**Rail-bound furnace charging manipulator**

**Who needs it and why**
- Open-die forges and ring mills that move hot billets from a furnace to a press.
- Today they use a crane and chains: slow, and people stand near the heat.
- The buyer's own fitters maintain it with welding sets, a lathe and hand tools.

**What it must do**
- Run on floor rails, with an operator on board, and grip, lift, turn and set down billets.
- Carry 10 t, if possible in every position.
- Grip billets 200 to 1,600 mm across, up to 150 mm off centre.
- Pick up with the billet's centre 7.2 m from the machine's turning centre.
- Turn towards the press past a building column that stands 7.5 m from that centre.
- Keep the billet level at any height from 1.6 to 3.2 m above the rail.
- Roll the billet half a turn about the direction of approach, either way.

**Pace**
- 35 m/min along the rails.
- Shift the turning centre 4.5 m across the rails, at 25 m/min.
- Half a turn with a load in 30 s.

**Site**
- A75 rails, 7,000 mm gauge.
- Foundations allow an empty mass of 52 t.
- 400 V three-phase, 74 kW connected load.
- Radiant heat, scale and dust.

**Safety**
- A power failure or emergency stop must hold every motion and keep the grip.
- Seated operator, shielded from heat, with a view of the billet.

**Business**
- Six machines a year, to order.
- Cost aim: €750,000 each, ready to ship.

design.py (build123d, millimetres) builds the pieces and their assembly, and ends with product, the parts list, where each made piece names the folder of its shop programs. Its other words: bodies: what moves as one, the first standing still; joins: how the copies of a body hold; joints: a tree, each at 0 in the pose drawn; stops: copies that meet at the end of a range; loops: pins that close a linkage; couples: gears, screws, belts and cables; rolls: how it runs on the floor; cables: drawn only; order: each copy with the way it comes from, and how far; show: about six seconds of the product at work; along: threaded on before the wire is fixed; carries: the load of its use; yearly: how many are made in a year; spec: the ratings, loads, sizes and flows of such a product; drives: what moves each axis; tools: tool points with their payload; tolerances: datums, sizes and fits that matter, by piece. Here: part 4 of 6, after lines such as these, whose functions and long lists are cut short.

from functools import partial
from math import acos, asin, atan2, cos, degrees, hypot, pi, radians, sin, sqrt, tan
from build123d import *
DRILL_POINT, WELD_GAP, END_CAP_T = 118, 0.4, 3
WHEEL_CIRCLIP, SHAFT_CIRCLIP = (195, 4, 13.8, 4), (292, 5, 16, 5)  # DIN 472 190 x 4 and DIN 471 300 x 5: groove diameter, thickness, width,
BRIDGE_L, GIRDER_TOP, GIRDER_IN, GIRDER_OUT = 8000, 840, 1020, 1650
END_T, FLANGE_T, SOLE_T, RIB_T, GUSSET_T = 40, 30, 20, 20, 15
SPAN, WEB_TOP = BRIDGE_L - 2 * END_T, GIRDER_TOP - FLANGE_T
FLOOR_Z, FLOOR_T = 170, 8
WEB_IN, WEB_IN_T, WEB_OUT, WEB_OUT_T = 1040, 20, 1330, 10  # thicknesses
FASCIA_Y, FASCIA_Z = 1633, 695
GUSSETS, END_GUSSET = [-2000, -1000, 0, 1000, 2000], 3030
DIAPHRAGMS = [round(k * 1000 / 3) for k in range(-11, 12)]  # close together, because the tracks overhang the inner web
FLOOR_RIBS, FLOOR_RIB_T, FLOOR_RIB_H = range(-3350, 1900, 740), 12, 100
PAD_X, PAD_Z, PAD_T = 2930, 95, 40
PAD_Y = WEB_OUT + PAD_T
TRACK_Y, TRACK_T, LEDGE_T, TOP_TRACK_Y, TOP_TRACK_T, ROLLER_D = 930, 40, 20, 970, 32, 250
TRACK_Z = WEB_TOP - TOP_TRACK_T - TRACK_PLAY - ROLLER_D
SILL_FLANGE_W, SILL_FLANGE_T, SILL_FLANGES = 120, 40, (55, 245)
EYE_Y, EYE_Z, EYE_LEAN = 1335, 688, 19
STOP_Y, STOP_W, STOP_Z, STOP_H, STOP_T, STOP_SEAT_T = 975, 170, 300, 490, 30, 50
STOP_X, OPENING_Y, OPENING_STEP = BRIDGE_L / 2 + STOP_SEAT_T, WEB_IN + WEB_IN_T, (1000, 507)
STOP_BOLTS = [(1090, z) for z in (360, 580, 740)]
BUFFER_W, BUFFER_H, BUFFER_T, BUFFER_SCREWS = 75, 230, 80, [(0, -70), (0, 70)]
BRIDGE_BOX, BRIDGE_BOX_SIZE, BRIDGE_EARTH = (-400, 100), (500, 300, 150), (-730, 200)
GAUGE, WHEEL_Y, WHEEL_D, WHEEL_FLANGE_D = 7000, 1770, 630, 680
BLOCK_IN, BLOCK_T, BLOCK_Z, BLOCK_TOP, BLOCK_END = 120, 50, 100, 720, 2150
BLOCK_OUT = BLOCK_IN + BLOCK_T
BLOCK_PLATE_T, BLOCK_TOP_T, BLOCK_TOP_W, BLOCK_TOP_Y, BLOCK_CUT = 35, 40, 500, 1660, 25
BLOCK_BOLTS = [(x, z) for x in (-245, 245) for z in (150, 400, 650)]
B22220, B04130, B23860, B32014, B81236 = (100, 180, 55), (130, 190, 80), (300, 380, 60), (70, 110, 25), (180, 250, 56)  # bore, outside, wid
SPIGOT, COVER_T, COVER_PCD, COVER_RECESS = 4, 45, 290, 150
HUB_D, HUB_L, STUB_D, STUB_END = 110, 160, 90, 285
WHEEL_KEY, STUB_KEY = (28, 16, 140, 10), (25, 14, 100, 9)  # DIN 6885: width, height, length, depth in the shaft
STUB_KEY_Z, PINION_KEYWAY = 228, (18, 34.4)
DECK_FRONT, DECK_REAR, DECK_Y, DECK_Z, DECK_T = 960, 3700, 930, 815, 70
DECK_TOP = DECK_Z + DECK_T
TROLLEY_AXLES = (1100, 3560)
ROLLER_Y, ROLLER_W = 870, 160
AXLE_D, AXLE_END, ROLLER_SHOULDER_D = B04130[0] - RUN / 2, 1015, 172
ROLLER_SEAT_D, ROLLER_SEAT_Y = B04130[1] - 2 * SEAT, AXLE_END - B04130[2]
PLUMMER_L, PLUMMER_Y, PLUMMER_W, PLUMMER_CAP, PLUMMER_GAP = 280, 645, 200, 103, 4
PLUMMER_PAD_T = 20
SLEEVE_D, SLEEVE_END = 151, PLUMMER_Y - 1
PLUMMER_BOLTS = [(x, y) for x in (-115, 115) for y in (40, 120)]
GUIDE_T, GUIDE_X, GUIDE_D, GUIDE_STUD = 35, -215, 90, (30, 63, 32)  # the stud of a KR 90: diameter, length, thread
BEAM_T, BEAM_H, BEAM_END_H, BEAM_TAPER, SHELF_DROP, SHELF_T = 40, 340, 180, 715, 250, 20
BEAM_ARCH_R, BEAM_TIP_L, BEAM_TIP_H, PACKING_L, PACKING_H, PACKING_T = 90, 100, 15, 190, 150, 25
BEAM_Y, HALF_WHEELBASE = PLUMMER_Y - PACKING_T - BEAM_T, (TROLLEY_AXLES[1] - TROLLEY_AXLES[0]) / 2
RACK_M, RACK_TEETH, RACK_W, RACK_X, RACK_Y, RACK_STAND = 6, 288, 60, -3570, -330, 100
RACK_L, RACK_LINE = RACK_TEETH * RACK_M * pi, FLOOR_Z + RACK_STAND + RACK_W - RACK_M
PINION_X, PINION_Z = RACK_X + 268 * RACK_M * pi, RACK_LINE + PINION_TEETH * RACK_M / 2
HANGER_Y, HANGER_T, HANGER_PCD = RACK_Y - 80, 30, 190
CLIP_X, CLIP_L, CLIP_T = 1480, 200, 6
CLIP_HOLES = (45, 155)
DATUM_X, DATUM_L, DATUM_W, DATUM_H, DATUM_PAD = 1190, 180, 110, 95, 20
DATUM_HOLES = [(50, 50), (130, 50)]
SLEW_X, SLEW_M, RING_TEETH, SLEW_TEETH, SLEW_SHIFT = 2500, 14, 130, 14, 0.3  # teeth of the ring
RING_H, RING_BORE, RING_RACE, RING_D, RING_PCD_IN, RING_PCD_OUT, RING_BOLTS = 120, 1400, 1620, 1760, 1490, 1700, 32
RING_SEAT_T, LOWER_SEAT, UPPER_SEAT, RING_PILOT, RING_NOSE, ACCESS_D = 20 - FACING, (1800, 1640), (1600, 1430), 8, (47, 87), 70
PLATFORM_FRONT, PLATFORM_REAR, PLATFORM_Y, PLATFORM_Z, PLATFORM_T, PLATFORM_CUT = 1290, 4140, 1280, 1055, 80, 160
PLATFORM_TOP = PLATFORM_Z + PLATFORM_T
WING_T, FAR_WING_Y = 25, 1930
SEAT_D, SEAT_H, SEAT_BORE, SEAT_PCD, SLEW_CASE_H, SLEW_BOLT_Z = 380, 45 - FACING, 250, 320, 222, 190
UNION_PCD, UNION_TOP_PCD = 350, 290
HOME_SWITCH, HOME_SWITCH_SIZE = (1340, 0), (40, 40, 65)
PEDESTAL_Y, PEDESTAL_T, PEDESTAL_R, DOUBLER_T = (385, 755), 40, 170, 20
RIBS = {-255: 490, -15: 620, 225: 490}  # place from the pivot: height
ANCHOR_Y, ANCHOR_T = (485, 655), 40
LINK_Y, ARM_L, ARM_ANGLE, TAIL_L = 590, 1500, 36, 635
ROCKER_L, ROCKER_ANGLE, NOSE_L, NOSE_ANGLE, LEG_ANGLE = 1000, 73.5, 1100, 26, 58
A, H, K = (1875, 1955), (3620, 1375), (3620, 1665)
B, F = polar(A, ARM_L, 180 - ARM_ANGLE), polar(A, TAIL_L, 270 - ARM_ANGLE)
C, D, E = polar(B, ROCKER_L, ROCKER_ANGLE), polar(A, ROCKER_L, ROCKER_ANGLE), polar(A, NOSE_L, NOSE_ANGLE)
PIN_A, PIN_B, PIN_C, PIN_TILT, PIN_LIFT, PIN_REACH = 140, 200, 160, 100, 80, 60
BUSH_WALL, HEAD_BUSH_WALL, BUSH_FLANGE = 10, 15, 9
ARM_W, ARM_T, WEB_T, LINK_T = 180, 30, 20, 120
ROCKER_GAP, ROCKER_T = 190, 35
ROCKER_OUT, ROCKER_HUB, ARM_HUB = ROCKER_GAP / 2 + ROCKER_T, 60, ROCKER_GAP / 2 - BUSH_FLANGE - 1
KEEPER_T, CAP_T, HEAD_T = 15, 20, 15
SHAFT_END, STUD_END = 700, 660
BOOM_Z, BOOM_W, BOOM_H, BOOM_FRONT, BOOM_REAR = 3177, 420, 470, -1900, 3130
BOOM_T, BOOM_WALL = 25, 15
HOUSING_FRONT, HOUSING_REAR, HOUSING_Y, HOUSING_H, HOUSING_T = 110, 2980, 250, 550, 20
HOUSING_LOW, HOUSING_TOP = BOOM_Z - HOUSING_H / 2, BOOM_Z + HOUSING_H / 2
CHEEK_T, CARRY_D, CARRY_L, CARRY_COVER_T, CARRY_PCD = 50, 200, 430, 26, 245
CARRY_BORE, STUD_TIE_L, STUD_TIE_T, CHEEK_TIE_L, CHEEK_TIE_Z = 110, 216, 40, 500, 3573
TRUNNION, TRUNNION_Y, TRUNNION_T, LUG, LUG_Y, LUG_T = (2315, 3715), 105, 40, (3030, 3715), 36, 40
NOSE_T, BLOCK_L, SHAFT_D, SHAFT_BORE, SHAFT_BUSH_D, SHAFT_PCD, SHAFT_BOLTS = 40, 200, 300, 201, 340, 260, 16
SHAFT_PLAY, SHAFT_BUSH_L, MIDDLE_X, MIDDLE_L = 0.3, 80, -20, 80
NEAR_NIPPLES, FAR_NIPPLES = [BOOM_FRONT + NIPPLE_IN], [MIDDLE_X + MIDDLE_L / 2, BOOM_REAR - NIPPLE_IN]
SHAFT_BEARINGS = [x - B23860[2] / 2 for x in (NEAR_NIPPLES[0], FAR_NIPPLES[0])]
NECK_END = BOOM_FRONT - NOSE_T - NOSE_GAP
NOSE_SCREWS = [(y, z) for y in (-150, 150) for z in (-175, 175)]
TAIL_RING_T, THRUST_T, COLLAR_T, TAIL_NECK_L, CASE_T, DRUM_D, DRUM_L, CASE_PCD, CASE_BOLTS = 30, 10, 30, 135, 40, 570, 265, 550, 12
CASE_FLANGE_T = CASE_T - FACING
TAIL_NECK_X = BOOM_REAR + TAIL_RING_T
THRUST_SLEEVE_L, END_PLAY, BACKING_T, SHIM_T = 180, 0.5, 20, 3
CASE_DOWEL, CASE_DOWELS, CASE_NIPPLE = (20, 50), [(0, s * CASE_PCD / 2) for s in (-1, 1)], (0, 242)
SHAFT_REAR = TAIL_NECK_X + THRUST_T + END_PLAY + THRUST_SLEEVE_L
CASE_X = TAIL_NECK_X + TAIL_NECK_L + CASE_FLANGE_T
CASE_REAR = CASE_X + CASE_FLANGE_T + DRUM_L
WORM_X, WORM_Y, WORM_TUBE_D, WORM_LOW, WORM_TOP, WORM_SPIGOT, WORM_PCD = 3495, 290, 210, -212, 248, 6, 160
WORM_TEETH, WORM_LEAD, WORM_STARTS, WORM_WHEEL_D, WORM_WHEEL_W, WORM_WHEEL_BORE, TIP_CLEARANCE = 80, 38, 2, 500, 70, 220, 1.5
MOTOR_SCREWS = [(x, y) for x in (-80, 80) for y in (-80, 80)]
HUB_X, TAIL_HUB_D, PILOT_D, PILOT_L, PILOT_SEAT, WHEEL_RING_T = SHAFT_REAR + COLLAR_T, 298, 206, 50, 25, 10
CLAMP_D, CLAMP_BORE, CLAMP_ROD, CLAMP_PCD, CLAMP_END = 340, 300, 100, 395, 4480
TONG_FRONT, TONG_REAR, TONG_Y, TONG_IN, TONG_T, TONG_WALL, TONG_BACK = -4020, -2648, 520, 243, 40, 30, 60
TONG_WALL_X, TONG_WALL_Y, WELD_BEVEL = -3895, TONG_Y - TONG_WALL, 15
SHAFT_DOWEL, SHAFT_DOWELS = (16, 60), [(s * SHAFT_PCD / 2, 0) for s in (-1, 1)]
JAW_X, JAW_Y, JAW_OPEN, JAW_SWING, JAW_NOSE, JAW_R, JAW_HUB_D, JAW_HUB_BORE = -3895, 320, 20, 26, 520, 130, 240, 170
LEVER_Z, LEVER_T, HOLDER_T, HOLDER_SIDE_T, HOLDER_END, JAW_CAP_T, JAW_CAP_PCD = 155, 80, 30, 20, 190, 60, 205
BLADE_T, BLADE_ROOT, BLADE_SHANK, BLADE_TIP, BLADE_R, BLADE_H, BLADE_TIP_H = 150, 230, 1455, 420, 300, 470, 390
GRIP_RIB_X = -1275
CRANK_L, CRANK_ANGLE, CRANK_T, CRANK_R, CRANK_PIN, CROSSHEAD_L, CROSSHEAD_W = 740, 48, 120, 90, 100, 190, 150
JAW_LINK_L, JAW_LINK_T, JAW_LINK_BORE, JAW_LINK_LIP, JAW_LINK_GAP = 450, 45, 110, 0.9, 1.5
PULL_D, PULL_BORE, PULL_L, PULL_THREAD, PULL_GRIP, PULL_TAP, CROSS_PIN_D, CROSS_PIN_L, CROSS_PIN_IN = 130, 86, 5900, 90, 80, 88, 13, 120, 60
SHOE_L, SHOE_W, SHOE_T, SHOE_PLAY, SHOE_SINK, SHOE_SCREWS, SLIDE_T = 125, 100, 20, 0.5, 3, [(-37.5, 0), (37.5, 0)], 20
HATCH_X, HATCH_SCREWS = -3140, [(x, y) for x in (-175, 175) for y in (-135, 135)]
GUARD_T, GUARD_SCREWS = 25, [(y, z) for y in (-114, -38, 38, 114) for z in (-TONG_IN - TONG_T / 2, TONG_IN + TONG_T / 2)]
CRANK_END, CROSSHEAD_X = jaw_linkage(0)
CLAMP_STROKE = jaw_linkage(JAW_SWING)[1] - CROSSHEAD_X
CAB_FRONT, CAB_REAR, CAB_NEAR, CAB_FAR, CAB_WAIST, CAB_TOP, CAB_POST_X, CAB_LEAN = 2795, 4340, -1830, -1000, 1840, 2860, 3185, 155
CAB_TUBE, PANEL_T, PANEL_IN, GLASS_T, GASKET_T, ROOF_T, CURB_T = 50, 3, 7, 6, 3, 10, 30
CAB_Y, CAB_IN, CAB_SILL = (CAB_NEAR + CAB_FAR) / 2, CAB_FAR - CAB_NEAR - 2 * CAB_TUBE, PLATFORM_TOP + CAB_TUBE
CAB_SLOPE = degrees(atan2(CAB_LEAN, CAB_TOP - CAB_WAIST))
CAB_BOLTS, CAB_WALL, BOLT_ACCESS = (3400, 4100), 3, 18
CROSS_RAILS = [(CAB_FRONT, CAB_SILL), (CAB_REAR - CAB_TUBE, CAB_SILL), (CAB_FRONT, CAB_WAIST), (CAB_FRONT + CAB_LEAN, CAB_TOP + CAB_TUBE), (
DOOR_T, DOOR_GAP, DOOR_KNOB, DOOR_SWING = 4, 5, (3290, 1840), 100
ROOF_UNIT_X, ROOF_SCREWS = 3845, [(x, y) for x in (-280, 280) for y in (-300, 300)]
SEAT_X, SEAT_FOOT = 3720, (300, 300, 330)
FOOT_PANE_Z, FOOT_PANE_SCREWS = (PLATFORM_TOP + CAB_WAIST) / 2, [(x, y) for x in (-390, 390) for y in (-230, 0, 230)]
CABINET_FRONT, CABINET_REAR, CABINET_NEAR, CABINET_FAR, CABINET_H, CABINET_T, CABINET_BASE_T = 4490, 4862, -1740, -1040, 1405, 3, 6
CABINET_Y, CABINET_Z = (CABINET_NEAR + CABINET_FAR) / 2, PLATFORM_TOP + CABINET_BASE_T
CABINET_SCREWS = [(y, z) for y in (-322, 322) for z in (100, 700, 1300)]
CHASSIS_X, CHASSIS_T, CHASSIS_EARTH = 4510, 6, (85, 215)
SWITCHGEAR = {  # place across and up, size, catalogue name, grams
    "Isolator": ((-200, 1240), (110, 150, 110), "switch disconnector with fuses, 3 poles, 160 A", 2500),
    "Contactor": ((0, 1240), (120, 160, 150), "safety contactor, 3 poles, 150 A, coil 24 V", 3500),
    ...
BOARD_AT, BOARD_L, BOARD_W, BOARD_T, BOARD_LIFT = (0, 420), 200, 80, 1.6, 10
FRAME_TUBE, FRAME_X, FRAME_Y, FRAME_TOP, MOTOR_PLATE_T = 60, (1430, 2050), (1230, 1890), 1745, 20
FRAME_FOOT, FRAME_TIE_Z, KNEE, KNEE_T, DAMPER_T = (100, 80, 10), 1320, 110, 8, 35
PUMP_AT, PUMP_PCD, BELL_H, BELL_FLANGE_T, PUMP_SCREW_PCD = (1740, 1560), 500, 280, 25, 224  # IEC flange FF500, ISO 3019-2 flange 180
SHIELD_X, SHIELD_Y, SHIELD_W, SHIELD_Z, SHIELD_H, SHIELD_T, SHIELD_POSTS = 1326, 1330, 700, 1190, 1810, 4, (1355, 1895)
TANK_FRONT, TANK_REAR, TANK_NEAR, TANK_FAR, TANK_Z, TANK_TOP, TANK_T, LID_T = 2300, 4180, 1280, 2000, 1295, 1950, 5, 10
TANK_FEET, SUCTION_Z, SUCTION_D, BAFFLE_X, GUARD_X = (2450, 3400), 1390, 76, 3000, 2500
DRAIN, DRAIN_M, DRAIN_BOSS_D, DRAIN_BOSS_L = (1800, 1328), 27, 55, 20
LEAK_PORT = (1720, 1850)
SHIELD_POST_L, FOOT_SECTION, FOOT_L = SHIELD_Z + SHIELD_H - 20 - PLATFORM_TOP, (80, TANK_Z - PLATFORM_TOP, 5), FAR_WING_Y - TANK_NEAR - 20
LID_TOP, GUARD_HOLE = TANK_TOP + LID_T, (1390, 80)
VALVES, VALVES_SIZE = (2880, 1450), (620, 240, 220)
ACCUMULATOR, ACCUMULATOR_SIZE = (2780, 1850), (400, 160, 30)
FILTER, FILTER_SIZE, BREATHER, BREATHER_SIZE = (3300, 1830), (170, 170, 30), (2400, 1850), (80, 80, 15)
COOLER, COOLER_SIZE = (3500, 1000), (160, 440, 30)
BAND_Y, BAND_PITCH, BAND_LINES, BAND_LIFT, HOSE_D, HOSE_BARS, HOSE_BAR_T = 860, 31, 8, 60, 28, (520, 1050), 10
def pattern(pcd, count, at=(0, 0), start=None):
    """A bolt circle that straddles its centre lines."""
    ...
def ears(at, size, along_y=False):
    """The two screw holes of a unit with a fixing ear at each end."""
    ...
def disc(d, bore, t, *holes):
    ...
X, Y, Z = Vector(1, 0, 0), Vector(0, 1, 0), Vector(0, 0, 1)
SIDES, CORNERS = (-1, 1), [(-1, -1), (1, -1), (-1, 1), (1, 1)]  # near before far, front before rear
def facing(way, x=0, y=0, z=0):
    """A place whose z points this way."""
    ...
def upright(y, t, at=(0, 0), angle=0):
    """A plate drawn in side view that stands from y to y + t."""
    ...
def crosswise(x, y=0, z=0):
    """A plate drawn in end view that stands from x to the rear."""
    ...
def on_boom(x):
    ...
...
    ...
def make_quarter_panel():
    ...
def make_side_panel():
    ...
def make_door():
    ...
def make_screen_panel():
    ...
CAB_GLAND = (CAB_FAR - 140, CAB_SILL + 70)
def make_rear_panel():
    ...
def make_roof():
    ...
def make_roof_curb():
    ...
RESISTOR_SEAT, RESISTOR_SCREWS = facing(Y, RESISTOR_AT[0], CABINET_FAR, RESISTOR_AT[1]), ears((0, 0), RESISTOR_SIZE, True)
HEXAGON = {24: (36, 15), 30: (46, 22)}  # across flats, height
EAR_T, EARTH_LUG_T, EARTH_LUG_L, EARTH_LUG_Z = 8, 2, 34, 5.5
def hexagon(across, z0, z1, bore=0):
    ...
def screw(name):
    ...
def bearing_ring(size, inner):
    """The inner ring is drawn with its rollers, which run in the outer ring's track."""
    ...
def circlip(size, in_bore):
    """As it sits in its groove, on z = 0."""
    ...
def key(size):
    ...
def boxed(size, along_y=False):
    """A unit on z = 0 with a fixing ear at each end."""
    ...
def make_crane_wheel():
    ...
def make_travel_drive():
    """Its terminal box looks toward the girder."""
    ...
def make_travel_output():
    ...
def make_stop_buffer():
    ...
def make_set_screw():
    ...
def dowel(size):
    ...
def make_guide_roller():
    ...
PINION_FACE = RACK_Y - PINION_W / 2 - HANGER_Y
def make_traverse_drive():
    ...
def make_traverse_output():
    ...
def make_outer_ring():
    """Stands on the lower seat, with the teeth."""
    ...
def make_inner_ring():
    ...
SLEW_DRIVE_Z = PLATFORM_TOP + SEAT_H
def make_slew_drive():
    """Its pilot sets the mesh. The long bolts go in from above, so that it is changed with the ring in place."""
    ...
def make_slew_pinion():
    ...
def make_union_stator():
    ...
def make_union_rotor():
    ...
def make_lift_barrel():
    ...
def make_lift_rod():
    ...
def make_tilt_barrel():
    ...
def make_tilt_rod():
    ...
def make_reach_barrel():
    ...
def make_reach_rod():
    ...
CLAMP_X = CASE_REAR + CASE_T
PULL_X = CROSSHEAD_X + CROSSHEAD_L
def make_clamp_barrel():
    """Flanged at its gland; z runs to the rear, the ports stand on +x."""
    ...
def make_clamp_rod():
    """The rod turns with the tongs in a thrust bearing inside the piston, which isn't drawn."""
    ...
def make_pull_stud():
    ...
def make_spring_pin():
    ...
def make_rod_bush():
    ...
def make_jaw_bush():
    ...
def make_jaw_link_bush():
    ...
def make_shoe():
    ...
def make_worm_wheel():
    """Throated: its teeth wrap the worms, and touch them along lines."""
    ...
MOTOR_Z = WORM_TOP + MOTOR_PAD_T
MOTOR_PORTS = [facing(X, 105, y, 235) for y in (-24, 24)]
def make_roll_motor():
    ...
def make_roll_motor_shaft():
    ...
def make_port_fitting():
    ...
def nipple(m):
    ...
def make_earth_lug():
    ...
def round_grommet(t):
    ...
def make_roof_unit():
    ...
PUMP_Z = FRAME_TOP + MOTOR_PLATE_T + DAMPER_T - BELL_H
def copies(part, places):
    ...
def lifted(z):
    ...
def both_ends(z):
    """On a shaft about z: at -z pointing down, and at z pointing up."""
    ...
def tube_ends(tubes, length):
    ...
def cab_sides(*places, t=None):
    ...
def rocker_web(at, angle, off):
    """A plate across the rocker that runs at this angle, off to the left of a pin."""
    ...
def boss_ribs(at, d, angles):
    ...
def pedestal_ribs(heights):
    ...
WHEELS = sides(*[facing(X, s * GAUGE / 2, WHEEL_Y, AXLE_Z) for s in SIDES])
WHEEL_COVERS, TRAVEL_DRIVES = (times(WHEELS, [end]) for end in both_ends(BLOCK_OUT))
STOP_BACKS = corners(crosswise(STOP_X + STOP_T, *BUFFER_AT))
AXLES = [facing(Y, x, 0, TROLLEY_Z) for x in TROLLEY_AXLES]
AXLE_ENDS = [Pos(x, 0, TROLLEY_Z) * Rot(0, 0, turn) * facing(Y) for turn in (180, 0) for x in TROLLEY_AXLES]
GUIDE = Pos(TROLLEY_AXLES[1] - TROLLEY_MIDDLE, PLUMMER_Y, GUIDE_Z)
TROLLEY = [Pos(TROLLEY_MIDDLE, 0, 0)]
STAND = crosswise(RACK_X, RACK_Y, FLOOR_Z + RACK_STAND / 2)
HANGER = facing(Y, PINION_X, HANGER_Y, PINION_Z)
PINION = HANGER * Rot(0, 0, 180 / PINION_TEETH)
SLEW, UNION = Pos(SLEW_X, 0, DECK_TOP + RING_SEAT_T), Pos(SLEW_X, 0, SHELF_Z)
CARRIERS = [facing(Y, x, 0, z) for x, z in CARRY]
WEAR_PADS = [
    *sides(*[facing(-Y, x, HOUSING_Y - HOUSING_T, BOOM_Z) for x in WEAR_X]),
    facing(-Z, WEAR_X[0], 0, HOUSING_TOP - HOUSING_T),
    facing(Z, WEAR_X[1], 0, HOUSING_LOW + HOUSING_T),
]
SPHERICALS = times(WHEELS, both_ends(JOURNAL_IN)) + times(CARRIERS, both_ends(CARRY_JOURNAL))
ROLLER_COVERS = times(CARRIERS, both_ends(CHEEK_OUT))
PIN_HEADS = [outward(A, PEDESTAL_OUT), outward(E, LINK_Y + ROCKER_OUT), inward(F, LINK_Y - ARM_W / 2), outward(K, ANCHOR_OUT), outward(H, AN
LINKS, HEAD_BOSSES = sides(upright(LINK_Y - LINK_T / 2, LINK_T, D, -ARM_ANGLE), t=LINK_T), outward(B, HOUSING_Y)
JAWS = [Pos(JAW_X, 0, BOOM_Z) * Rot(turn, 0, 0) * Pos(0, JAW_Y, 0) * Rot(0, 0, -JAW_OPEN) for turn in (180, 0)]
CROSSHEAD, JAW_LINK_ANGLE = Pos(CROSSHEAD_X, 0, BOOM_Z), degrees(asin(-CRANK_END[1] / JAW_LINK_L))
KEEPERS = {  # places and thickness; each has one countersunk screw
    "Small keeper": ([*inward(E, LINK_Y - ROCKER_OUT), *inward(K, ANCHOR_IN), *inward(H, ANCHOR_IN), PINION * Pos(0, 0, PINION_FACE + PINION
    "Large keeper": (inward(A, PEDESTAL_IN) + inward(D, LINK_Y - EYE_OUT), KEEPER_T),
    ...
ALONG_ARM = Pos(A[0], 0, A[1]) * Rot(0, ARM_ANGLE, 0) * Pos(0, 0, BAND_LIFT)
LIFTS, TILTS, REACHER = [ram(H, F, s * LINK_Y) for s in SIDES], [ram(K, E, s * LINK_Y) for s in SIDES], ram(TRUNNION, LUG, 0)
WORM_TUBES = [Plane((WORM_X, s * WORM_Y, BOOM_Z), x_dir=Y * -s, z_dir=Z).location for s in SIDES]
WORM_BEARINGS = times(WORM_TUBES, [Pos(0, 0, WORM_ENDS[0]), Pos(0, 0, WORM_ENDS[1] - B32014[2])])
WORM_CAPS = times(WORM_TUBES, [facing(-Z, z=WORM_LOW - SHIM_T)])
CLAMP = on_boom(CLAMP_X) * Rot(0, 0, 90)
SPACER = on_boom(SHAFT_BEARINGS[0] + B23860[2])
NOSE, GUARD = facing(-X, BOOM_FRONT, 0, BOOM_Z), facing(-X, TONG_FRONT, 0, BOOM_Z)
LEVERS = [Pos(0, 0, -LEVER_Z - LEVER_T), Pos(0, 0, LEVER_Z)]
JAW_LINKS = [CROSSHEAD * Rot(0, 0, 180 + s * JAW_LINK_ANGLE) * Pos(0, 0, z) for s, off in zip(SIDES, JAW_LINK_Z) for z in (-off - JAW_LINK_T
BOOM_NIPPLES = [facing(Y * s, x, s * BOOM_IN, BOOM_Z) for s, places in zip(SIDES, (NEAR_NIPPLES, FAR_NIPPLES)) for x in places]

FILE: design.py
HATCH = Pos(HATCH_X, 0, BOOM_Z + TONG_IN + TONG_T)
NECK_PORTS, SHOE_PLACES = times([on_boom(TONG_REAR)], PORTS), times([CROSSHEAD * Pos(0, 0, -CRANK_T / 2)], SHOES)
NIPPLES = [
    *times(sum(PIN_HEADS[1:], []), lifted(HEAD_T)),
    *times(LINKS, LINK_NIPPLES),
    *times(HEAD_BOSSES, [HEAD_NIPPLE]),
    on_boom(CLAMP_X) * Pos(*CASE_NIPPLE),
]
CAB_HALF, TUBE_MID = (CAB_IN + CAB_TUBE) / 2, CAB_TUBE / 2
SILLS = [crosswise(CAB_FRONT, CAB_Y + s * CAB_HALF, CAB_SILL - TUBE_MID) for s in SIDES]
WAIST_RAILS = cab_sides(crosswise(CAB_FRONT, CAB_HALF, CAB_WAIST - TUBE_MID))
ROOF_RAILS = cab_sides(crosswise(CAB_FRONT + CAB_LEAN, CAB_HALF, CAB_TOP + TUBE_MID))
FRAME_BEAMS = [crosswise(FRAME_X[0] - FRAME_TUBE / 2, y, FRAME_TOP - FRAME_TUBE / 2) for y in FRAME_Y]
SHIELD_FEET = [Pos(SHIELD_X + SHIELD_T + TUBE_MID, y, PLATFORM_TOP) for y in SHIELD_POSTS]
TANK_SKIDS = [facing(Y, x, TANK_NEAR + 10, (PLATFORM_TOP + TANK_Z) / 2) for x in TANK_FEET]
PANEL_Y = CAB_HALF + TUBE_MID - PANEL_IN
DOOR_Y = CAB_NEAR - DOOR_T
LATCH = facing(-Y, DOOR_KNOB[0], DOOR_Y, DOOR_KNOB[1])
SCREEN = Pos(CAB_FRONT + PANEL_IN, CAB_Y, CAB_WAIST) * Rot(0, CAB_SLOPE, 0) * Plane((0, 0, 0), x_dir=-Y, z_dir=-X).location
ROOF, DESK_Z = Pos(ROOF_UNIT_X, CAB_Y, CAB_TOP + CAB_TUBE), CAB_WAIST - 40
CHASSIS = crosswise(CHASSIS_X + CHASSIS_T, CABINET_Y, CABINET_Z)
BOARD = CHASSIS * Pos(*BOARD_AT)
RESISTOR = Pos(0, 0, CABINET_Z) * RESISTOR_SEAT
CLINCH_NUTS = [facing(-X, CABINET_REAR - CABINET_T, CABINET_Y + y, CABINET_Z + z) for y, z in CABINET_SCREWS] + times([RESISTOR], at_each(RESISTOR_SCREWS, -CABINET_T, -Z))
EARTHS = [Pos(*BRIDGE_EARTH, FLOOR_Z), CHASSIS * Pos(*CHASSIS_EARTH) * Rot(0, 0, -90)]
COVER, FOOT_PANE = crosswise(CABINET_REAR, CABINET_Y, CABINET_Z), facing(-X, CAB_FRONT, CAB_Y, FOOT_PANE_Z)
PUMP, FRAME_LEGS = Pos(*PUMP_AT, PUMP_Z + BELL_H), [Pos(x, y, PLATFORM_TOP) for y in FRAME_Y for x in FRAME_X]
KNEES = [Pos(x - s * FRAME_TUBE / 2, y, FRAME_TOP - FRAME_TUBE) * Rot(0, 0, 90 + 90 * s) * upright(-KNEE_T / 2, KNEE_T) for y in FRAME_Y for x, s in zip(FRAME_X, SIDES)]
DRAIN_BOSSES = [crosswise(TANK_REAR, *DRAIN), facing(-X, TANK_FRONT, *LEAK_PORT)]
SEAT_AT = (SEAT_X, CAB_Y - 20)
TANK_UNITS = [(VALVES, VALVES_SIZE), (ACCUMULATOR, ACCUMULATOR_SIZE), (FILTER, FILTER_SIZE), (BREATHER, BREATHER_SIZE)]
FOOT_SCREWS = [
    *at_each(ears(SEAT_AT, SEAT_FOOT) + ears(COOLER, COOLER_SIZE, True), PLATFORM_TOP + EAR_T),
    *at_each([p for unit in TANK_UNITS for p in ears(*unit)], LID_TOP + EAR_T),
]


def switchgear(name):
    return CHASSIS * Pos(*SWITCHGEAR[name][0]) * boxed(SWITCHGEAR[name][1])


if __name__ == "__main__":
    assembly = Compound(children=[
        Pos(0, 0, FLOOR_Z - FLOOR_T) * make_floor_plate(),  # Floor plate-1
        *copies(make_floor_rib(), [crosswise(x - FLOOR_RIB_T / 2) for x in FLOOR_RIBS]),  # Floor rib
        *copies(make_bottom_flange(), sides(Pos(0, 0, FLOOR_Z - SOLE_T), t=SOLE_T)),  # Bottom flange
        *copies(make_inner_web(), sides(upright(WEB_IN, WEB_IN_T), t=WEB_IN_T)),  # Inner web
        *copies(make_diaphragm(), sides(*[crosswise(x - WEB_OUT_T / 2) for x in DIAPHRAGMS], t=WEB_OUT_T)),  # Diaphragm
        *copies(make_outer_web(), sides(upright(WEB_OUT - WEB_OUT_T, WEB_OUT_T), t=WEB_OUT_T)),  # Outer web
        *copies(make_top_flange(), sides(Pos(0, 0, WEB_TOP), t=FLANGE_T)),  # Top flange
        *copies(make_end_plate(), [crosswise(-BRIDGE_L / 2), crosswise(SPAN / 2)]),  # End plate
        *copies(make_sill_flange(), [Pos(s * (SPAN - SILL_FLANGE_W) / 2, 0, z) for s in SIDES for z in SILL_FLANGES]),  # Sill flange
        *copies(make_wheel_pad(), corners(upright(WEB_OUT, PAD_T), t=PAD_T)),  # Wheel pad
        *copies(make_gusset(), sides(*[crosswise(x - GUSSET_T / 2) for x in GUSSETS], t=GUSSET_T)),  # Gusset
        *copies(make_end_gusset(), corners(crosswise(END_GUSSET - GUSSET_T / 2), t=GUSSET_T)),  # End gusset
        *copies(make_fascia(), sides(upright(FASCIA_Y, GUSSET_T), t=GUSSET_T)),  # Fascia
        *copies(make_end_fascia(), corners(upright(FASCIA_Y, GUSSET_T), t=GUSSET_T)),  # End fascia
        *copies(make_shear_bar(), corners(upright(BLOCK_TOP_Y - BLOCK_T, BLOCK_T, (GAUGE / 2, 0)), t=BLOCK_T)),  # Shear bar
        *copies(make_track_ledge(), sides(Pos(0, 0, TRACK_Z - TRACK_T - LEDGE_T), t=LEDGE_T)),  # Track ledge
        *copies(make_lower_track(), sides(Pos(0, 0, TRACK_Z - TRACK_T), t=TRACK_T)),  # Lower track
        *copies(make_upper_track(), sides(Pos(0, 0, WEB_TOP - TOP_TRACK_T), t=TOP_TRACK_T)),  # Upper track
        *copies(make_lifting_eye(), corners(Pos(BRIDGE_L / 2, EYE_Y, EYE_Z) * Rot(EYE_LEAN, 0, 0) * upright(-END_T / 2, END_T), t=END_T)),  # Lifting eye
        STAND * make_rack_stand(),  # Rack stand-1
        *copies(make_stand_cap(), tube_ends([STAND], round(RACK_L))),  # Stand cap
        Pos(RACK_X, RACK_Y, RACK_LINE) * make_rack(),  # Rack-1
        *copies(make_stop_seat(), corners(crosswise(BRIDGE_L / 2), t=STOP_SEAT_T)),  # Stop seat
        *copies(make_stop_plate(), corners(crosswise(STOP_X), t=STOP_T)),  # Stop plate
        *copies(make_stop_rib(), corners(*[upright(y, RIB_T, (STOP_X + STOP_T, STOP_Z)) for y in (STOP_Y, STOP_Y + STOP_W - RIB_T)], t=RIB_T)),  # Stop rib
        *copies(make_stop_buffer(), corners(facing(-X, STOP_X, *BUFFER_AT))),  # Stop buffer
        *copies(screw("Stop screw"), times(STOP_BACKS, at_each(BUFFER_SCREWS))),  # Stop screw
        *copies(screw("Stop bolt"), corners(*[crosswise(STOP_X + STOP_T, y, z) for y, z in STOP_BOLTS])),  # Stop bolt
        Pos(*BRIDGE_BOX, FLOOR_Z) * boxed(BRIDGE_BOX_SIZE),  # Supply box-1
        *copies(screw("Box screw"), at_each(ears(BRIDGE_BOX, BRIDGE_BOX_SIZE), FLOOR_Z + EAR_T)),  # Box screw
        *copies(make_earth_lug(), EARTHS),  # Earth lug
        *copies(screw("Earth screw"), times(EARTHS, lifted(EARTH_LUG_T))),  # Earth screw
        *copies(make_block_flange(), corners(upright(PAD_Y, BLOCK_PLATE_T, (GAUGE / 2, 0)), t=BLOCK_PLATE_T)),  # Block flange
        *copies(make_block_side(), corners(crosswise(GAUGE / 2 - BLOCK_OUT), crosswise(GAUGE / 2 + BLOCK_IN), t=BLOCK_T)),  # Block side
        *copies(make_block_top(), corners(Pos(GAUGE / 2, BLOCK_TOP_Y + BLOCK_TOP_W / 2, BLOCK_TOP), t=BLOCK_TOP_T)),  # Block top
        *copies(make_block_end(), corners(upright(BLOCK_END - 30, RIB_T, (GAUGE / 2, 0)), t=RIB_T)),  # Block end
        *copies(screw("Block bolt"), corners(*[facing(Y, GAUGE / 2 + x, PAD_Y + BLOCK_PLATE_T, z) for x, z in BLOCK_BOLTS])),  # Block bolt
        *copies(make_crane_wheel(), WHEELS),  # Crane wheel
        *copies(make_drive_axle(), WHEELS),  # Drive axle
        *copies(key(WHEEL_KEY), times(WHEELS, [keyed(HUB_D, 0)])),  # Wheel key
        *copies(key(STUB_KEY), times(WHEELS, [keyed(STUB_D, STUB_KEY_Z)])),  # Stub key
        *copies(make_wheel_spacer(), times(WHEELS, lifted(HUB_L / 2))),  # Wheel spacer
        *copies(bearing_ring(B22220, True), SPHERICALS),  # Spherical bearing inner
        *copies(bearing_ring(B22220, False), SPHERICALS),  # Spherical bearing outer
        *copies(make_cover_ring(), times(WHEEL_COVERS, lifted(-SPIGOT))),  # Cover ring
        *copies(make_wheel_cover(), WHEEL_COVERS),  # Wheel cover
        *copies(screw("Cover screw"), times(WHEEL_COVERS, at_each(pattern(COVER_PCD, 6), COVER_T))),  # Cover screw
        *copies(make_travel_drive(), TRAVEL_DRIVES),  # Travel drive
        *copies(make_travel_output(), TRAVEL_DRIVES),  # Travel output
        *copies(screw("Travel drive screw"), times(TRAVEL_DRIVES, at_each(pattern(COVER_PCD, 6), 25))),  # Travel drive screw
        Pos(0, 0, DECK_Z) * make_deck(),  # Deck-1
        *copies(make_deck_beam(), times(TROLLEY, sides(upright(BEAM_Y, BEAM_T, (0, DECK_Z)), t=BEAM_T))),  # Deck beam
        *copies(make_beam_packing(), times(TROLLEY, corners(upright(BEAM_Y + BEAM_T, PACKING_T, (0, DECK_Z)), t=PACKING_T))),  # Beam packing
        UNION * Pos(0, 0, -SHELF_T) * make_union_shelf(),  # Union shelf-1
        upright(HANGER_Y, HANGER_T, (PINION_X, PINION_Z)) * make_drive_hanger(),  # Drive hanger-1
        *copies(make_plummer_pad(), sides(*[Pos(x, PLUMMER_Y, DECK_Z - PLUMMER_PAD_T) for x in TROLLEY_AXLES], t=PLUMMER_PAD_T)),  # Plummer pad
        *copies(make_plummer_block(), times(AXLE_ENDS, [Pos(0, 0, PLUMMER_Y) * Rot(0, 0, 180)])),  # Plummer block
        *copies(make_plummer_cap(), times(AXLE_ENDS, lifted(PLUMMER_Y))),  # Plummer cap
        *copies(make_guide_plate(), times(TROLLEY, corners(GUIDE, t=GUIDE_T))),  # Guide plate
        *copies(screw("Plummer bolt"), times(TROLLEY, corners(*times([GUIDE], at_each(PLUMMER_BOLTS, 0, -Z))))),  # Plummer bolt
        *copies(make_guide_roller(), times(TROLLEY, corners(GUIDE * Pos(*GUIDE_AT)))),  # Guide roller
        *copies(hexagon(HEXAGON[30][0], 0, HEXAGON[30][1], 30), times(TROLLEY, corners(GUIDE * Pos(*GUIDE_AT, GUIDE_T)))),  # Guide nut
        *copies(make_trolley_axle(), times(AXLES, lifted(-AXLE_END))),  # Trolley axle
        *copies(make_axle_sleeve(), times(AXLES, lifted(-SLEEVE_END))),  # Axle sleeve
        *copies(make_set_screw(), times(AXLES, [facing(Y, 0, AXLE_D / 2 + 16)])),  # Set screw
        *copies(make_axle_spacer(), times(AXLE_ENDS, lifted(PLUMMER_Y + PLUMMER_W))),  # Axle spacer
        *copies(bearing_ring(B04130, True), times(AXLE_ENDS, lifted(ROLLER_SEAT_Y))),  # Wheel bearing inner
        *copies(bearing_ring(B04130, False), times(AXLE_ENDS, lifted(ROLLER_SEAT_Y))),  # Wheel bearing outer
        *copies(make_trolley_wheel(), times(AXLE_ENDS, lifted(ROLLER_Y))),  # Trolley wheel
        *copies(circlip(WHEEL_CIRCLIP, True), times(AXLE_ENDS, lifted(AXLE_END))),  # Wheel circlip
        *copies(make_axle_keeper(), KEEPERS["Axle keeper"][0]),  # Axle keeper
        HANGER * make_traverse_drive(),  # Traverse drive-1
        PINION * make_traverse_output(),  # Traverse output-1
        PINION * Pos(0, 0, PINION_FACE) * make_trolley_pinion(),  # Trolley pinion-1
        *copies(screw("Hanger screw"), times([HANGER], at_each(pattern(HANGER_PCD, 8), -20, -Z))),  # Hanger screw
        *copies(make_switch_bracket(), sides(crosswise(CLIP_X), t=CLIP_L)),  # Switch bracket
        *copies(screw("Bracket screw"), sides(*at_each([(CLIP_X + x, DECK_Y - 70) for x in CLIP_HOLES], DECK_TOP + CLIP_T))),  # Bracket screw
        upright(-DATUM_W / 2, DATUM_W, (DATUM_X, DECK_TOP)) * make_datum_block(),  # Datum block-1
        *copies(make_buffer_pad(), sides(upright(DATUM_W / 2, DATUM_PAD, (DATUM_X, DECK_TOP)), t=DATUM_PAD)),  # Buffer pad
        *copies(make_buffer_plate(), sides(upright(DATUM_W / 2 + DATUM_PAD, RIB_T, (DATUM_X, DECK_TOP)), t=RIB_T)),  # Buffer plate
        *copies(screw("Buffer screw"), sides(*[facing(Y, DATUM_X + x, DATUM_W / 2 + DATUM_PAD + RIB_T, DECK_TOP + z) for x, z in DATUM_HOLES])),  # Buffer screw
        UNION * make_union_stator(),  # Union stator-1
        UNION * make_union_rotor(),  # Union rotor-1
        *copies(screw("Union foot screw"), times([UNION], at_each(pattern(UNION_PCD, 4), 18))),  # Union foot screw
        *copies(screw("Union head screw"), at_each(pattern(UNION_TOP_PCD, 4, (SLEW_X, 0)), PLATFORM_TOP)),  # Union head screw
        Pos(SLEW_X, 0, DECK_TOP) * make_lower_ring_seat(),  # Lower ring seat-1
        facing(-Z, SLEW_X, 0, PLATFORM_Z) * make_upper_ring_seat(),  # Upper ring seat-1
        SLEW * make_outer_ring(),  # Outer ring-1
        SLEW * make_inner_ring(),  # Inner ring-1
        *copies(screw("Outer ring bolt"), at_each(pattern(RING_PCD_OUT, RING_BOLTS, (SLEW_X, 0)), DECK_Z, -Z)),  # Outer ring bolt
        *copies(screw("Inner ring bolt"), at_each(pattern(RING_PCD_IN, RING_BOLTS, (SLEW_X, 0)), PLATFORM_Z - RING_SEAT_T - RING_H, -Z)),  # Inner ring bolt
        Pos(0, 0, PLATFORM_Z) * make_platform(),  # Platform-1
        Pos(0, 0, PLATFORM_TOP - WING_T) * make_cab_wing(),  # Cab wing-1
        Pos(0, 0, PLATFORM_TOP - WING_T) * make_pump_wing(),  # Pump wing-1
        Pos(*SLEW_DRIVE, PLATFORM_TOP) * make_drive_seat(),  # Drive seat-1
        Pos(*SLEW_DRIVE, SLEW_DRIVE_Z) * make_slew_drive(),  # Slew drive-1
        Pos(*SLEW_DRIVE, SLEW_DRIVE_Z) * Rot(0, 0, 90) * make_slew_pinion(),  # Slew pinion-1
        *copies(screw("Slew drive bolt"), at_each(pattern(SEAT_PCD, 8, SLEW_DRIVE), SLEW_DRIVE_Z + SLEW_BOLT_Z)),  # Slew drive bolt
        facing(-Z, *HOME_SWITCH, PLATFORM_Z) * boxed(HOME_SWITCH_SIZE, True),  # Home switch-1
        *copies(screw("Switch screw"), at_each(ears(HOME_SWITCH, HOME_SWITCH_SIZE, True), PLATFORM_Z - EAR_T, -Z)),  # Switch screw
        *copies(make_pedestal_plate(), sides(*[upright(y, PEDESTAL_T, A) for y in PEDESTAL_Y], t=PEDESTAL_T)),  # Pedestal plate
        *copies(make_pedestal_doubler(), sides(*[upright(y, DOUBLER_T, A) for y in (PEDESTAL_IN, PEDESTAL_OUT - DOUBLER_T)], t=DOUBLER_T)),  # Pedestal doubler
        *copies(make_short_rib(), pedestal_ribs([min(RIBS.values())])),  # Short rib
        *copies(make_long_rib(), pedestal_ribs([max(RIBS.values())])),  # Long rib
        *copies(make_anchor_plate(), sides(*[upright(y, ANCHOR_T, K) for y in ANCHOR_Y], t=ANCHOR_T)),  # Anchor plate
        *copies(make_arm_plate(), sides(*[upright(y, ARM_T, A, -ARM_ANGLE) for y in (LINK_Y - ARM_W / 2, LINK_Y + ARM_W / 2 - ARM_T)], t=ARM_T)),  # Arm plate
        *copies(make_arm_web(), sides(upright(LINK_Y - ARM_W / 2 + ARM_T, ARM_W - 2 * ARM_T, A, -ARM_ANGLE), t=ARM_W - 2 * ARM_T)),  # Arm web
        *copies(make_arm_hub(), outward(A, LINK_Y - ARM_HUB)),  # Arm hub
        *copies(make_arm_head(), outward(B, LINK_Y - ARM_W / 2)),  # Arm head
        *copies(make_hose_bar(), [ALONG_ARM * Pos(-along, 0, -HOSE_D / 2 - HOSE_BAR_T) for along in HOSE_BARS]),  # Hose bar
        *copies(make_rocker_plate(), sides(*[upright(y, ROCKER_T, A) for y in (LINK_Y - ROCKER_OUT, LINK_Y + ROCKER_GAP / 2)], t=ROCKER_T)),  # Rocker plate
        *copies(make_rocker_front(), rocker_web(A, LEG_ANGLE, 152)),  # Rocker front
        *copies(make_rocker_top(), rocker_web(D, -37.5, 130)),  # Rocker top
        *copies(make_rocker_hub(), flanking(A, ROCKER_GAP / 2)),  # Rocker hub
        *copies(make_rocker_eye(), flanking(D, LINK_T / 2 + BUSH_FLANGE + 1)),  # Rocker eye
        *copies(make_nose_boss(), flanking(E, LINK_T / 2)),  # Nose boss
        *copies(make_upper_link(), LINKS),  # Upper link
        *copies(make_pivot_bush(), flanking(A, ARM_HUB) + flanking(A, ROCKER_GAP / 2 + ROCKER_HUB) + flanking(D, LINK_T / 2)),  # Pivot bush
        *copies(make_link_bush(), flanking(C, LINK_T / 2)),  # Link bush
        *copies(make_head_bush(), outward(B, LINK_Y - ARM_W / 2 - BUSH_FLANGE - 1)),  # Head bush
        *copies(make_pedestal_pin(), PIN_HEADS[0]),  # Pedestal pin
        *copies(make_nose_pin(), PIN_HEADS[1]),  # Nose pin
        *copies(make_tail_pin(), PIN_HEADS[2]),  # Tail pin
        *copies(make_tilt_anchor_pin(), PIN_HEADS[3]),  # Tilt anchor pin
        *copies(make_lift_anchor_pin(), PIN_HEADS[4]),  # Lift anchor pin
        *copies(nipple(20), times(PIN_HEADS[0], lifted(HEAD_T))),  # Pedestal nipple
        *copies(nipple(10), NIPPLES),  # Nipple
        *copies(make_link_pin(), outward(D, LINK_Y - EYE_OUT)),  # Link pin
        *copies(make_link_stud(), outward(C, HOUSING_Y)),  # Link stud
        facing(Y, B[0], -SHAFT_END, B[1]) * make_head_shaft(),  # Head shaft-1
        *copies(make_small_keeper(), KEEPERS["Small keeper"][0]),  # Small keeper
        *copies(make_large_keeper(), KEEPERS["Large keeper"][0]),  # Large keeper
        *copies(make_pin_flag(), KEEPERS["Pin flag"][0]),  # Pin flag
        *copies(make_tail_flag(), KEEPERS["Tail flag"][0]),  # Tail flag
        *copies(make_stud_cap(), KEEPERS["Stud cap"][0]),  # Stud cap
        *copies(make_shaft_cap(), KEEPERS["Shaft cap"][0]),  # Shaft cap
        *copies(make_jaw_pin_cap(), KEEPERS["Jaw pin cap"][0]),  # Jaw pin cap
        *copies(screw("Keeper screw"), [place * Pos(0, 0, t) for places, t in KEEPERS.values() for place in places]),  # Keeper screw
        *copies(make_lift_barrel(), LIFTS),  # Lift barrel
        *copies(make_lift_rod(), LIFTS),  # Lift rod
        *copies(make_tilt_barrel(), TILTS),  # Tilt barrel
        *copies(make_tilt_rod(), TILTS),  # Tilt rod
        upright(-HOUSING_Y, HOUSING_T) * make_near_housing_side(),  # Near housing side-1
        upright(HOUSING_Y - HOUSING_T, HOUSING_T) * make_far_housing_side(),  # Far housing side-1

        Pos(0, 0, HOUSING_TOP - HOUSING_T) * make_housing_top(),  # Housing top-1
        Pos(0, 0, HOUSING_LOW) * make_housing_bottom(),  # Housing bottom-1
        *copies(make_cheek(), sides(upright(HOUSING_Y, CHEEK_T), t=CHEEK_T)),  # Cheek
        *copies(make_roller_ear(), sides(upright(HOUSING_Y, CHEEK_T), t=CHEEK_T)),  # Roller ear
        Pos(C[0], 0, CHEEK_TIE_Z) * make_cheek_tie(),  # Cheek tie-1
        Pos(C[0], 0, C[1] + PIN_C / 2 + 2) * make_stud_tie(),  # Stud tie-1
        upright(-HOUSING_Y, 2 * HOUSING_Y) * make_hood(),  # Hood-1
        *copies(make_head_boss(), HEAD_BOSSES),  # Head boss
        *copies(make_stud_boss(), outward(C, HOUSING_Y)),  # Stud boss
        *copies(make_boss_rib(), sides(*boss_ribs(B, CARRIER_BOSS_B, range(45, 360, 90)), *boss_ribs(C, CARRIER_BOSS_C, range(0, 360, 90)), t=RIB_T)),  # Boss rib
        *copies(make_trunnion_bracket(), sides(upright(TRUNNION_Y, TRUNNION_T, TRUNNION), t=TRUNNION_T)),  # Trunnion bracket
        *copies(make_trunnion_pin(), outward(TRUNNION, TRUNNION_Y - 36)),  # Trunnion pin
        *copies(make_wear_pad(), WEAR_PADS),  # Wear pad
        *copies(screw("Pad screw"), times(WEAR_PADS, at_each(wear_holes(0, 0), -HOUSING_T, -Z))),  # Pad screw
        *copies(make_carrying_roller(), times(CARRIERS, lifted(-CARRY_L / 2))),  # Carrying roller
        *copies(make_roller_axle(), CARRIERS),  # Roller axle
        *copies(make_roller_spacer(), times(CARRIERS, both_ends(CARRY_L / 2))),  # Roller spacer
        *copies(make_roller_cover(), ROLLER_COVERS),  # Roller cover
        *copies(make_set_screw(), times(WHEEL_COVERS, lifted(COVER_T)) + times(ROLLER_COVERS, lifted(CARRY_COVER_T))),  # Cover plug
        *copies(screw("Roller cover screw"), times(ROLLER_COVERS, at_each(pattern(CARRY_PCD, 8), CARRY_COVER_T))),  # Roller cover screw
        REACHER * make_reach_barrel(),  # Reach barrel-1
        REACHER * make_reach_rod(),  # Reach rod-1
        *copies(make_boom_track(), [Pos(0, 0, BOOM_Z - BOOM_H / 2), Pos(0, 0, BOOM_Z + BOOM_H / 2 - BOOM_T)]),  # Boom track
        upright(-BOOM_W / 2, BOOM_WALL, (0, BOOM_Z)) * make_near_boom_wall(),  # Near boom wall-1
        upright(BOOM_IN, BOOM_WALL, (0, BOOM_Z)) * make_far_boom_wall(),  # Far boom wall-1
        on_boom(BOOM_FRONT) * make_front_block(),  # Front block-1
        on_boom(MIDDLE_X) * make_middle_block(),  # Middle block-1
        on_boom(BOOM_REAR - BLOCK_L) * make_rear_block(),  # Rear block-1
        *copies(bearing_ring(B23860, True), [on_boom(x) for x in SHAFT_BEARINGS]),  # Shaft bearing inner
        *copies(bearing_ring(B23860, False), [on_boom(x) for x in SHAFT_BEARINGS]),  # Shaft bearing outer
        on_boom(NECK_END) * make_nose_spacer(),  # Nose spacer-1
        SPACER * make_bearing_spacer(),  # Bearing spacer-1
        *copies(make_set_screw(), times([SPACER], SPACER_SCREWS, lifted(SHAFT_D / 2 + 16))),  # Spacer screw
        on_boom(TONG_REAR + SHAFT_GROOVE[0]) * circlip(SHAFT_CIRCLIP, False),  # Shaft circlip-1
        on_boom(FAR_NIPPLES[1] - SHAFT_BUSH_L / 2) * make_shaft_bush(),  # Shaft bush-1
        *copies(nipple(6), BOOM_NIPPLES),  # Boom nipple
        NOSE * make_nose_flange(),  # Nose flange-1
        *copies(screw("Nose screw"), times([NOSE], at_each(NOSE_SCREWS, NOSE_T))),  # Nose screw
        *copies(make_boom_lug(), sides(upright(LUG_Y, LUG_T, LUG), t=LUG_T)),  # Boom lug
        facing(-Y, LUG[0], LUG_Y + LUG_T, LUG[1]) * make_lug_pin(),  # Lug pin-1
        on_boom(BOOM_REAR) * make_tail_ring(),  # Tail ring-1
        on_boom(TAIL_NECK_X) * make_tail_neck(),  # Tail neck-1
        on_boom(CASE_X - CASE_FLANGE_T) * make_neck_flange(),  # Neck flange-1
        on_boom(TONG_REAR) * make_main_shaft(),  # Main shaft-1
        on_boom(TAIL_NECK_X) * make_thrust_washer(),  # Thrust washer-1
        on_boom(SHAFT_REAR - THRUST_SLEEVE_L) * make_thrust_sleeve(),  # Thrust sleeve-1
        on_boom(SHAFT_REAR) * make_thrust_collar(),  # Thrust collar-1
        on_boom(HUB_X) * make_tail_hub(),  # Tail hub-1
        *copies(screw("Shaft bolt"), times([on_boom(TONG_REAR - TONG_BACK)], at_each(pattern(SHAFT_PCD, SHAFT_BOLTS), 0, -Z))),  # Shaft bolt
        *copies(dowel(SHAFT_DOWEL), times([on_boom(TONG_REAR)], at_each(SHAFT_DOWELS, -SHAFT_DOWEL[1] / 2))),  # Shaft dowel
        on_boom(WORM_X) * make_worm_wheel(),  # Worm wheel-1
        on_boom(WORM_X + WORM_WHEEL_W / 2) * make_wheel_ring(),  # Wheel ring-1
        *copies(screw("Hub bolt"), times([on_boom(WORM_X + WORM_WHEEL_W / 2)], at_each(pattern(SHAFT_PCD, SHAFT_BOLTS), WHEEL_RING_T))),  # Hub bolt
        on_boom(THRUST_X - BACKING_T) * make_backing_ring(),  # Backing ring-1
        on_boom(THRUST_X) * disc(B81236[1] - 3, B81236[0], B81236[2] - 17),  # Thrust bearing shaft washer-1
        on_boom(CASE_REAR - 17) * disc(B81236[1], B81236[0] + 3, 17),  # Thrust bearing housing washer-1
        facing(-X, CASE_X + CASE_FLANGE_T, 0, BOOM_Z) * make_case_flange(),  # Case flange-1
        on_boom(CASE_X + CASE_FLANGE_T) * make_case_drum(),  # Case drum-1
        on_boom(CASE_REAR) * make_case_back(),  # Case back-1
        facing(-X, CASE_REAR, 0, BOOM_Z) * make_thrust_seat(),  # Thrust seat-1
        *copies(screw("Case screw"), times([on_boom(CASE_X - CASE_FLANGE_T)], at_each(pattern(CASE_PCD, CASE_BOLTS), 0, -Z))),  # Case screw
        *copies(dowel(CASE_DOWEL), times([on_boom(CASE_X)], at_each(CASE_DOWELS, -CASE_DOWEL[1] / 2))),  # Case dowel
        *copies(make_worm_tube(), WORM_TUBES),  # Worm tube
        *copies(make_motor_pad(), times(WORM_TUBES, lifted(WORM_TOP))),  # Motor pad
        *copies(make_worm(), WORM_TUBES),  # Worm
        *copies(bearing_ring(B32014, True), WORM_BEARINGS),  # Worm bearing inner
        *copies(bearing_ring(B32014, False), WORM_BEARINGS),  # Worm bearing outer
        *copies(make_worm_shim(), times(WORM_CAPS, lifted(-SHIM_T))),  # Worm shim
        *copies(make_worm_cap(), WORM_CAPS),  # Worm cap
        *copies(screw("Worm cap screw"), times(WORM_CAPS, at_each(pattern(WORM_PCD, 4), CAP_T))),  # Worm cap screw
        *copies(make_roll_motor(), times(WORM_TUBES, lifted(MOTOR_Z))),  # Roll motor
        *copies(make_roll_motor_shaft(), times(WORM_TUBES, lifted(MOTOR_Z))),  # Roll motor shaft
        *copies(screw("Roll motor screw"), times(WORM_TUBES, at_each(MOTOR_SCREWS, MOTOR_Z + 25))),  # Roll motor screw
        *copies(make_port_fitting(), times(WORM_TUBES, lifted(MOTOR_Z), MOTOR_PORTS)),  # Port fitting
        CLAMP * make_clamp_barrel(),  # Clamp barrel-1
        CLAMP * make_clamp_rod(),  # Clamp rod-1
        *copies(screw("Clamp flange screw"), times([CLAMP], at_each(pattern(CLAMP_PCD, 8), 40))),  # Clamp flange screw
        on_boom(PULL_X) * make_pull_rod(),  # Pull rod-1
        on_boom(PULL_X - PULL_GRIP) * make_pull_stud(),  # Pull stud-1
        *copies(make_spring_pin(), [Pos(PULL_X + x, 0, BOOM_Z) for x in (-CROSS_PIN_IN, CROSS_PIN_IN, PULL_L - CROSS_PIN_IN)]),  # Spring pin
        Pos(0, 0, BOOM_Z + TONG_IN) * make_tong_top(),  # Tong top-1
        Pos(0, 0, BOOM_Z - TONG_IN - TONG_T) * make_tong_bottom(),  # Tong bottom-1
        *copies(make_tong_side(), sides(facing(Y, (TONG_WALL_X + TONG_REAR) / 2, TONG_WALL_Y, BOOM_Z))),  # Tong side
        *copies(make_slide_bar(), sides(facing(-Y, CROSSHEAD_X + CLAMP_STROKE / 2, TONG_WALL_Y, BOOM_Z))),  # Slide bar
        on_boom(TONG_REAR - TONG_BACK) * make_tong_back(),  # Tong back-1
        on_boom(TONG_REAR - TONG_BACK) * make_rod_bush(),  # Rod bush-1
        on_boom(TONG_REAR) * make_tong_neck(),  # Tong neck-1
        *copies(make_port_cover(), NECK_PORTS),  # Port cover
        *copies(screw("Port screw"), times(NECK_PORTS, at_each(PORT_SCREWS, 10))),  # Port screw
        HATCH * make_hatch(),  # Hatch-1
        *copies(screw("Tong screw"), times([HATCH], at_each(HATCH_SCREWS, CAP_T)) + times(KEEPERS["Jaw pin cap"][0], at_each(pattern(JAW_CAP_PCD, 4), CAP_T))),  # Tong screw
        GUARD * make_tong_guard(),  # Tong guard-1
        *copies(screw("Guard screw"), times([GUARD], at_each(GUARD_SCREWS, GUARD_T))),  # Guard screw
        *copies(make_jaw_pin(), at_each(JAW_PINS, BOOM_Z - TONG_IN - TONG_T)),  # Jaw pin
        *copies(make_jaw_lever(), times(JAWS[:1], LEVERS)),  # Jaw lever
        *copies(make_crank_hub(), times(JAWS[:1], lifted(-LEVER_Z) + lifted(CRANK_T / 2))),  # Crank hub
        JAWS[0] * Rot(0, 0, -CRANK_ANGLE) * Pos(0, 0, -CRANK_T / 2) * make_jaw_crank(),  # Jaw crank-1
        *copies(make_crank_lever(), times(JAWS[1:], LEVERS)),  # Crank lever
        JAWS[1] * Pos(0, 0, -LEVER_Z) * make_jaw_hub(),  # Jaw hub-1
        *copies(make_holder_front(), times(JAWS, [crosswise(-JAW_NOSE - HOLDER_T)])),  # Holder front
        *copies(make_holder_side(), times(JAWS, [facing(-Y, -(JAW_NOSE + HOLDER_T + HOLDER_END) / 2, -JAW_R)])),  # Holder side
        *copies(make_jaw_cap(), times(JAWS, [Pos(0, 0, -BLADE_H / 2 - JAW_CAP_T), Pos(0, 0, BLADE_H / 2)])),  # Jaw cap
        *copies(make_jaw_blade(), times(JAWS, [Plane((-BLADE_ROOT, JAW_R + BLADE_T, 0), x_dir=-X, z_dir=-Y).location])),  # Jaw blade
        *copies(make_grip_rib(), times(JAWS, [Pos(GRIP_RIB_X, JAW_R - 18, -200)])),  # Grip rib
        *copies(make_jaw_wedge(), [jaw * Pos(-JAW_NOSE - HOLDER_T - 25, JAW_R - 22, z) for jaw, z in zip(JAWS, (-230, 0))]),  # Jaw wedge
        *copies(make_jaw_bush(), times(JAWS, both_ends(LEVER_Z + LEVER_T))),  # Jaw bush
        JAWS[0] * Pos(*CRANK_EYE) * make_crank_pin(),  # Crank pin-1
        JAWS[1] * Pos(*CRANK_EYE) * make_lever_pin(),  # Lever pin-1
        *copies(make_jaw_link(), JAW_LINKS),  # Jaw link
        *copies(make_jaw_link_bush(), times(JAW_LINKS, [Pos(), Pos(JAW_LINK_L, 0, 0)])),  # Jaw link bush
        CROSSHEAD * Pos(0, 0, -CRANK_T / 2) * make_crosshead(),  # Crosshead-1
        *copies(make_shoe(), SHOE_PLACES),  # Shoe
        *copies(screw("Shoe screw"), times(SHOE_PLACES, at_each(SHOE_SCREWS, SHOE_T - SHOE_SINK))),  # Shoe screw
        CROSSHEAD * make_crosshead_pin(),  # Crosshead pin-1
        *copies(make_cab_sill(), SILLS),  # Cab sill
        *copies(make_cross_rail(), [facing(Y, x + TUBE_MID, CAB_NEAR + CAB_TUBE, z - TUBE_MID) for x, z in CROSS_RAILS]),  # Cross rail
        *copies(make_cab_post(), cab_sides(*[Pos(x + TUBE_MID, CAB_HALF, CAB_SILL) for x in (CAB_POST_X, DOOR_REAR)])),  # Cab post
        *copies(make_front_post(), cab_sides(Pos(CAB_FRONT + TUBE_MID, CAB_HALF, CAB_SILL))),  # Front post
        *copies(make_waist_rail(), WAIST_RAILS),  # Waist rail
        *copies(make_screen_post(), cab_sides(Pos(CAB_FRONT + POST_RUN / 2, CAB_HALF, CAB_WAIST) * Rot(0, CAB_SLOPE, 0))),  # Screen post
        *copies(make_roof_rail(), ROOF_RAILS),  # Roof rail
        *copies(make_tube_cap(), tube_ends(SILLS, SILL_L) + tube_ends(ROOF_RAILS, SILL_L - CAB_LEAN) + WAIST_RAILS + times(SHIELD_FEET, lifted(SHIELD_POST_L - END_CAP_T))),  # Tube cap
        *copies(make_kick_panel(), cab_sides(upright(PANEL_Y - PANEL_T, PANEL_T), t=PANEL_T)),  # Kick panel
        *copies(make_quarter_panel(), cab_sides(upright(PANEL_Y - PANEL_T, PANEL_T), t=PANEL_T)),  # Quarter panel
        upright(CAB_Y + PANEL_Y - PANEL_T, PANEL_T) * make_side_panel(),  # Side panel-1
        SCREEN * Pos(0, 0, -PANEL_T) * make_screen_panel(),  # Screen panel-1
        crosswise(CAB_REAR - PANEL_IN - PANEL_T) * make_rear_panel(),  # Rear panel-1
        crosswise(CAB_REAR - PANEL_IN - PANEL_T, *CAB_GLAND) * round_grommet(PANEL_T),  # Cab grommet-1
        ROOF * make_roof(),  # Roof-1
        ROOF * Pos(0, 0, ROOF_T) * make_roof_curb(),  # Roof curb-1
        ROOF * Pos(0, 0, ROOF_T + CURB_T) * make_roof_unit(),  # Roof unit-1
        *copies(screw("Roof screw"), times([ROOF], at_each(ROOF_SCREWS, 0, -Z))),  # Roof screw
        *copies(screw("Cab bolt"), cab_sides(*[Pos(x, CAB_HALF, PLATFORM_TOP + CAB_WALL) for x in CAB_BOLTS])),  # Cab bolt
        upright(DOOR_Y, DOOR_T) * make_door(),  # Door-1
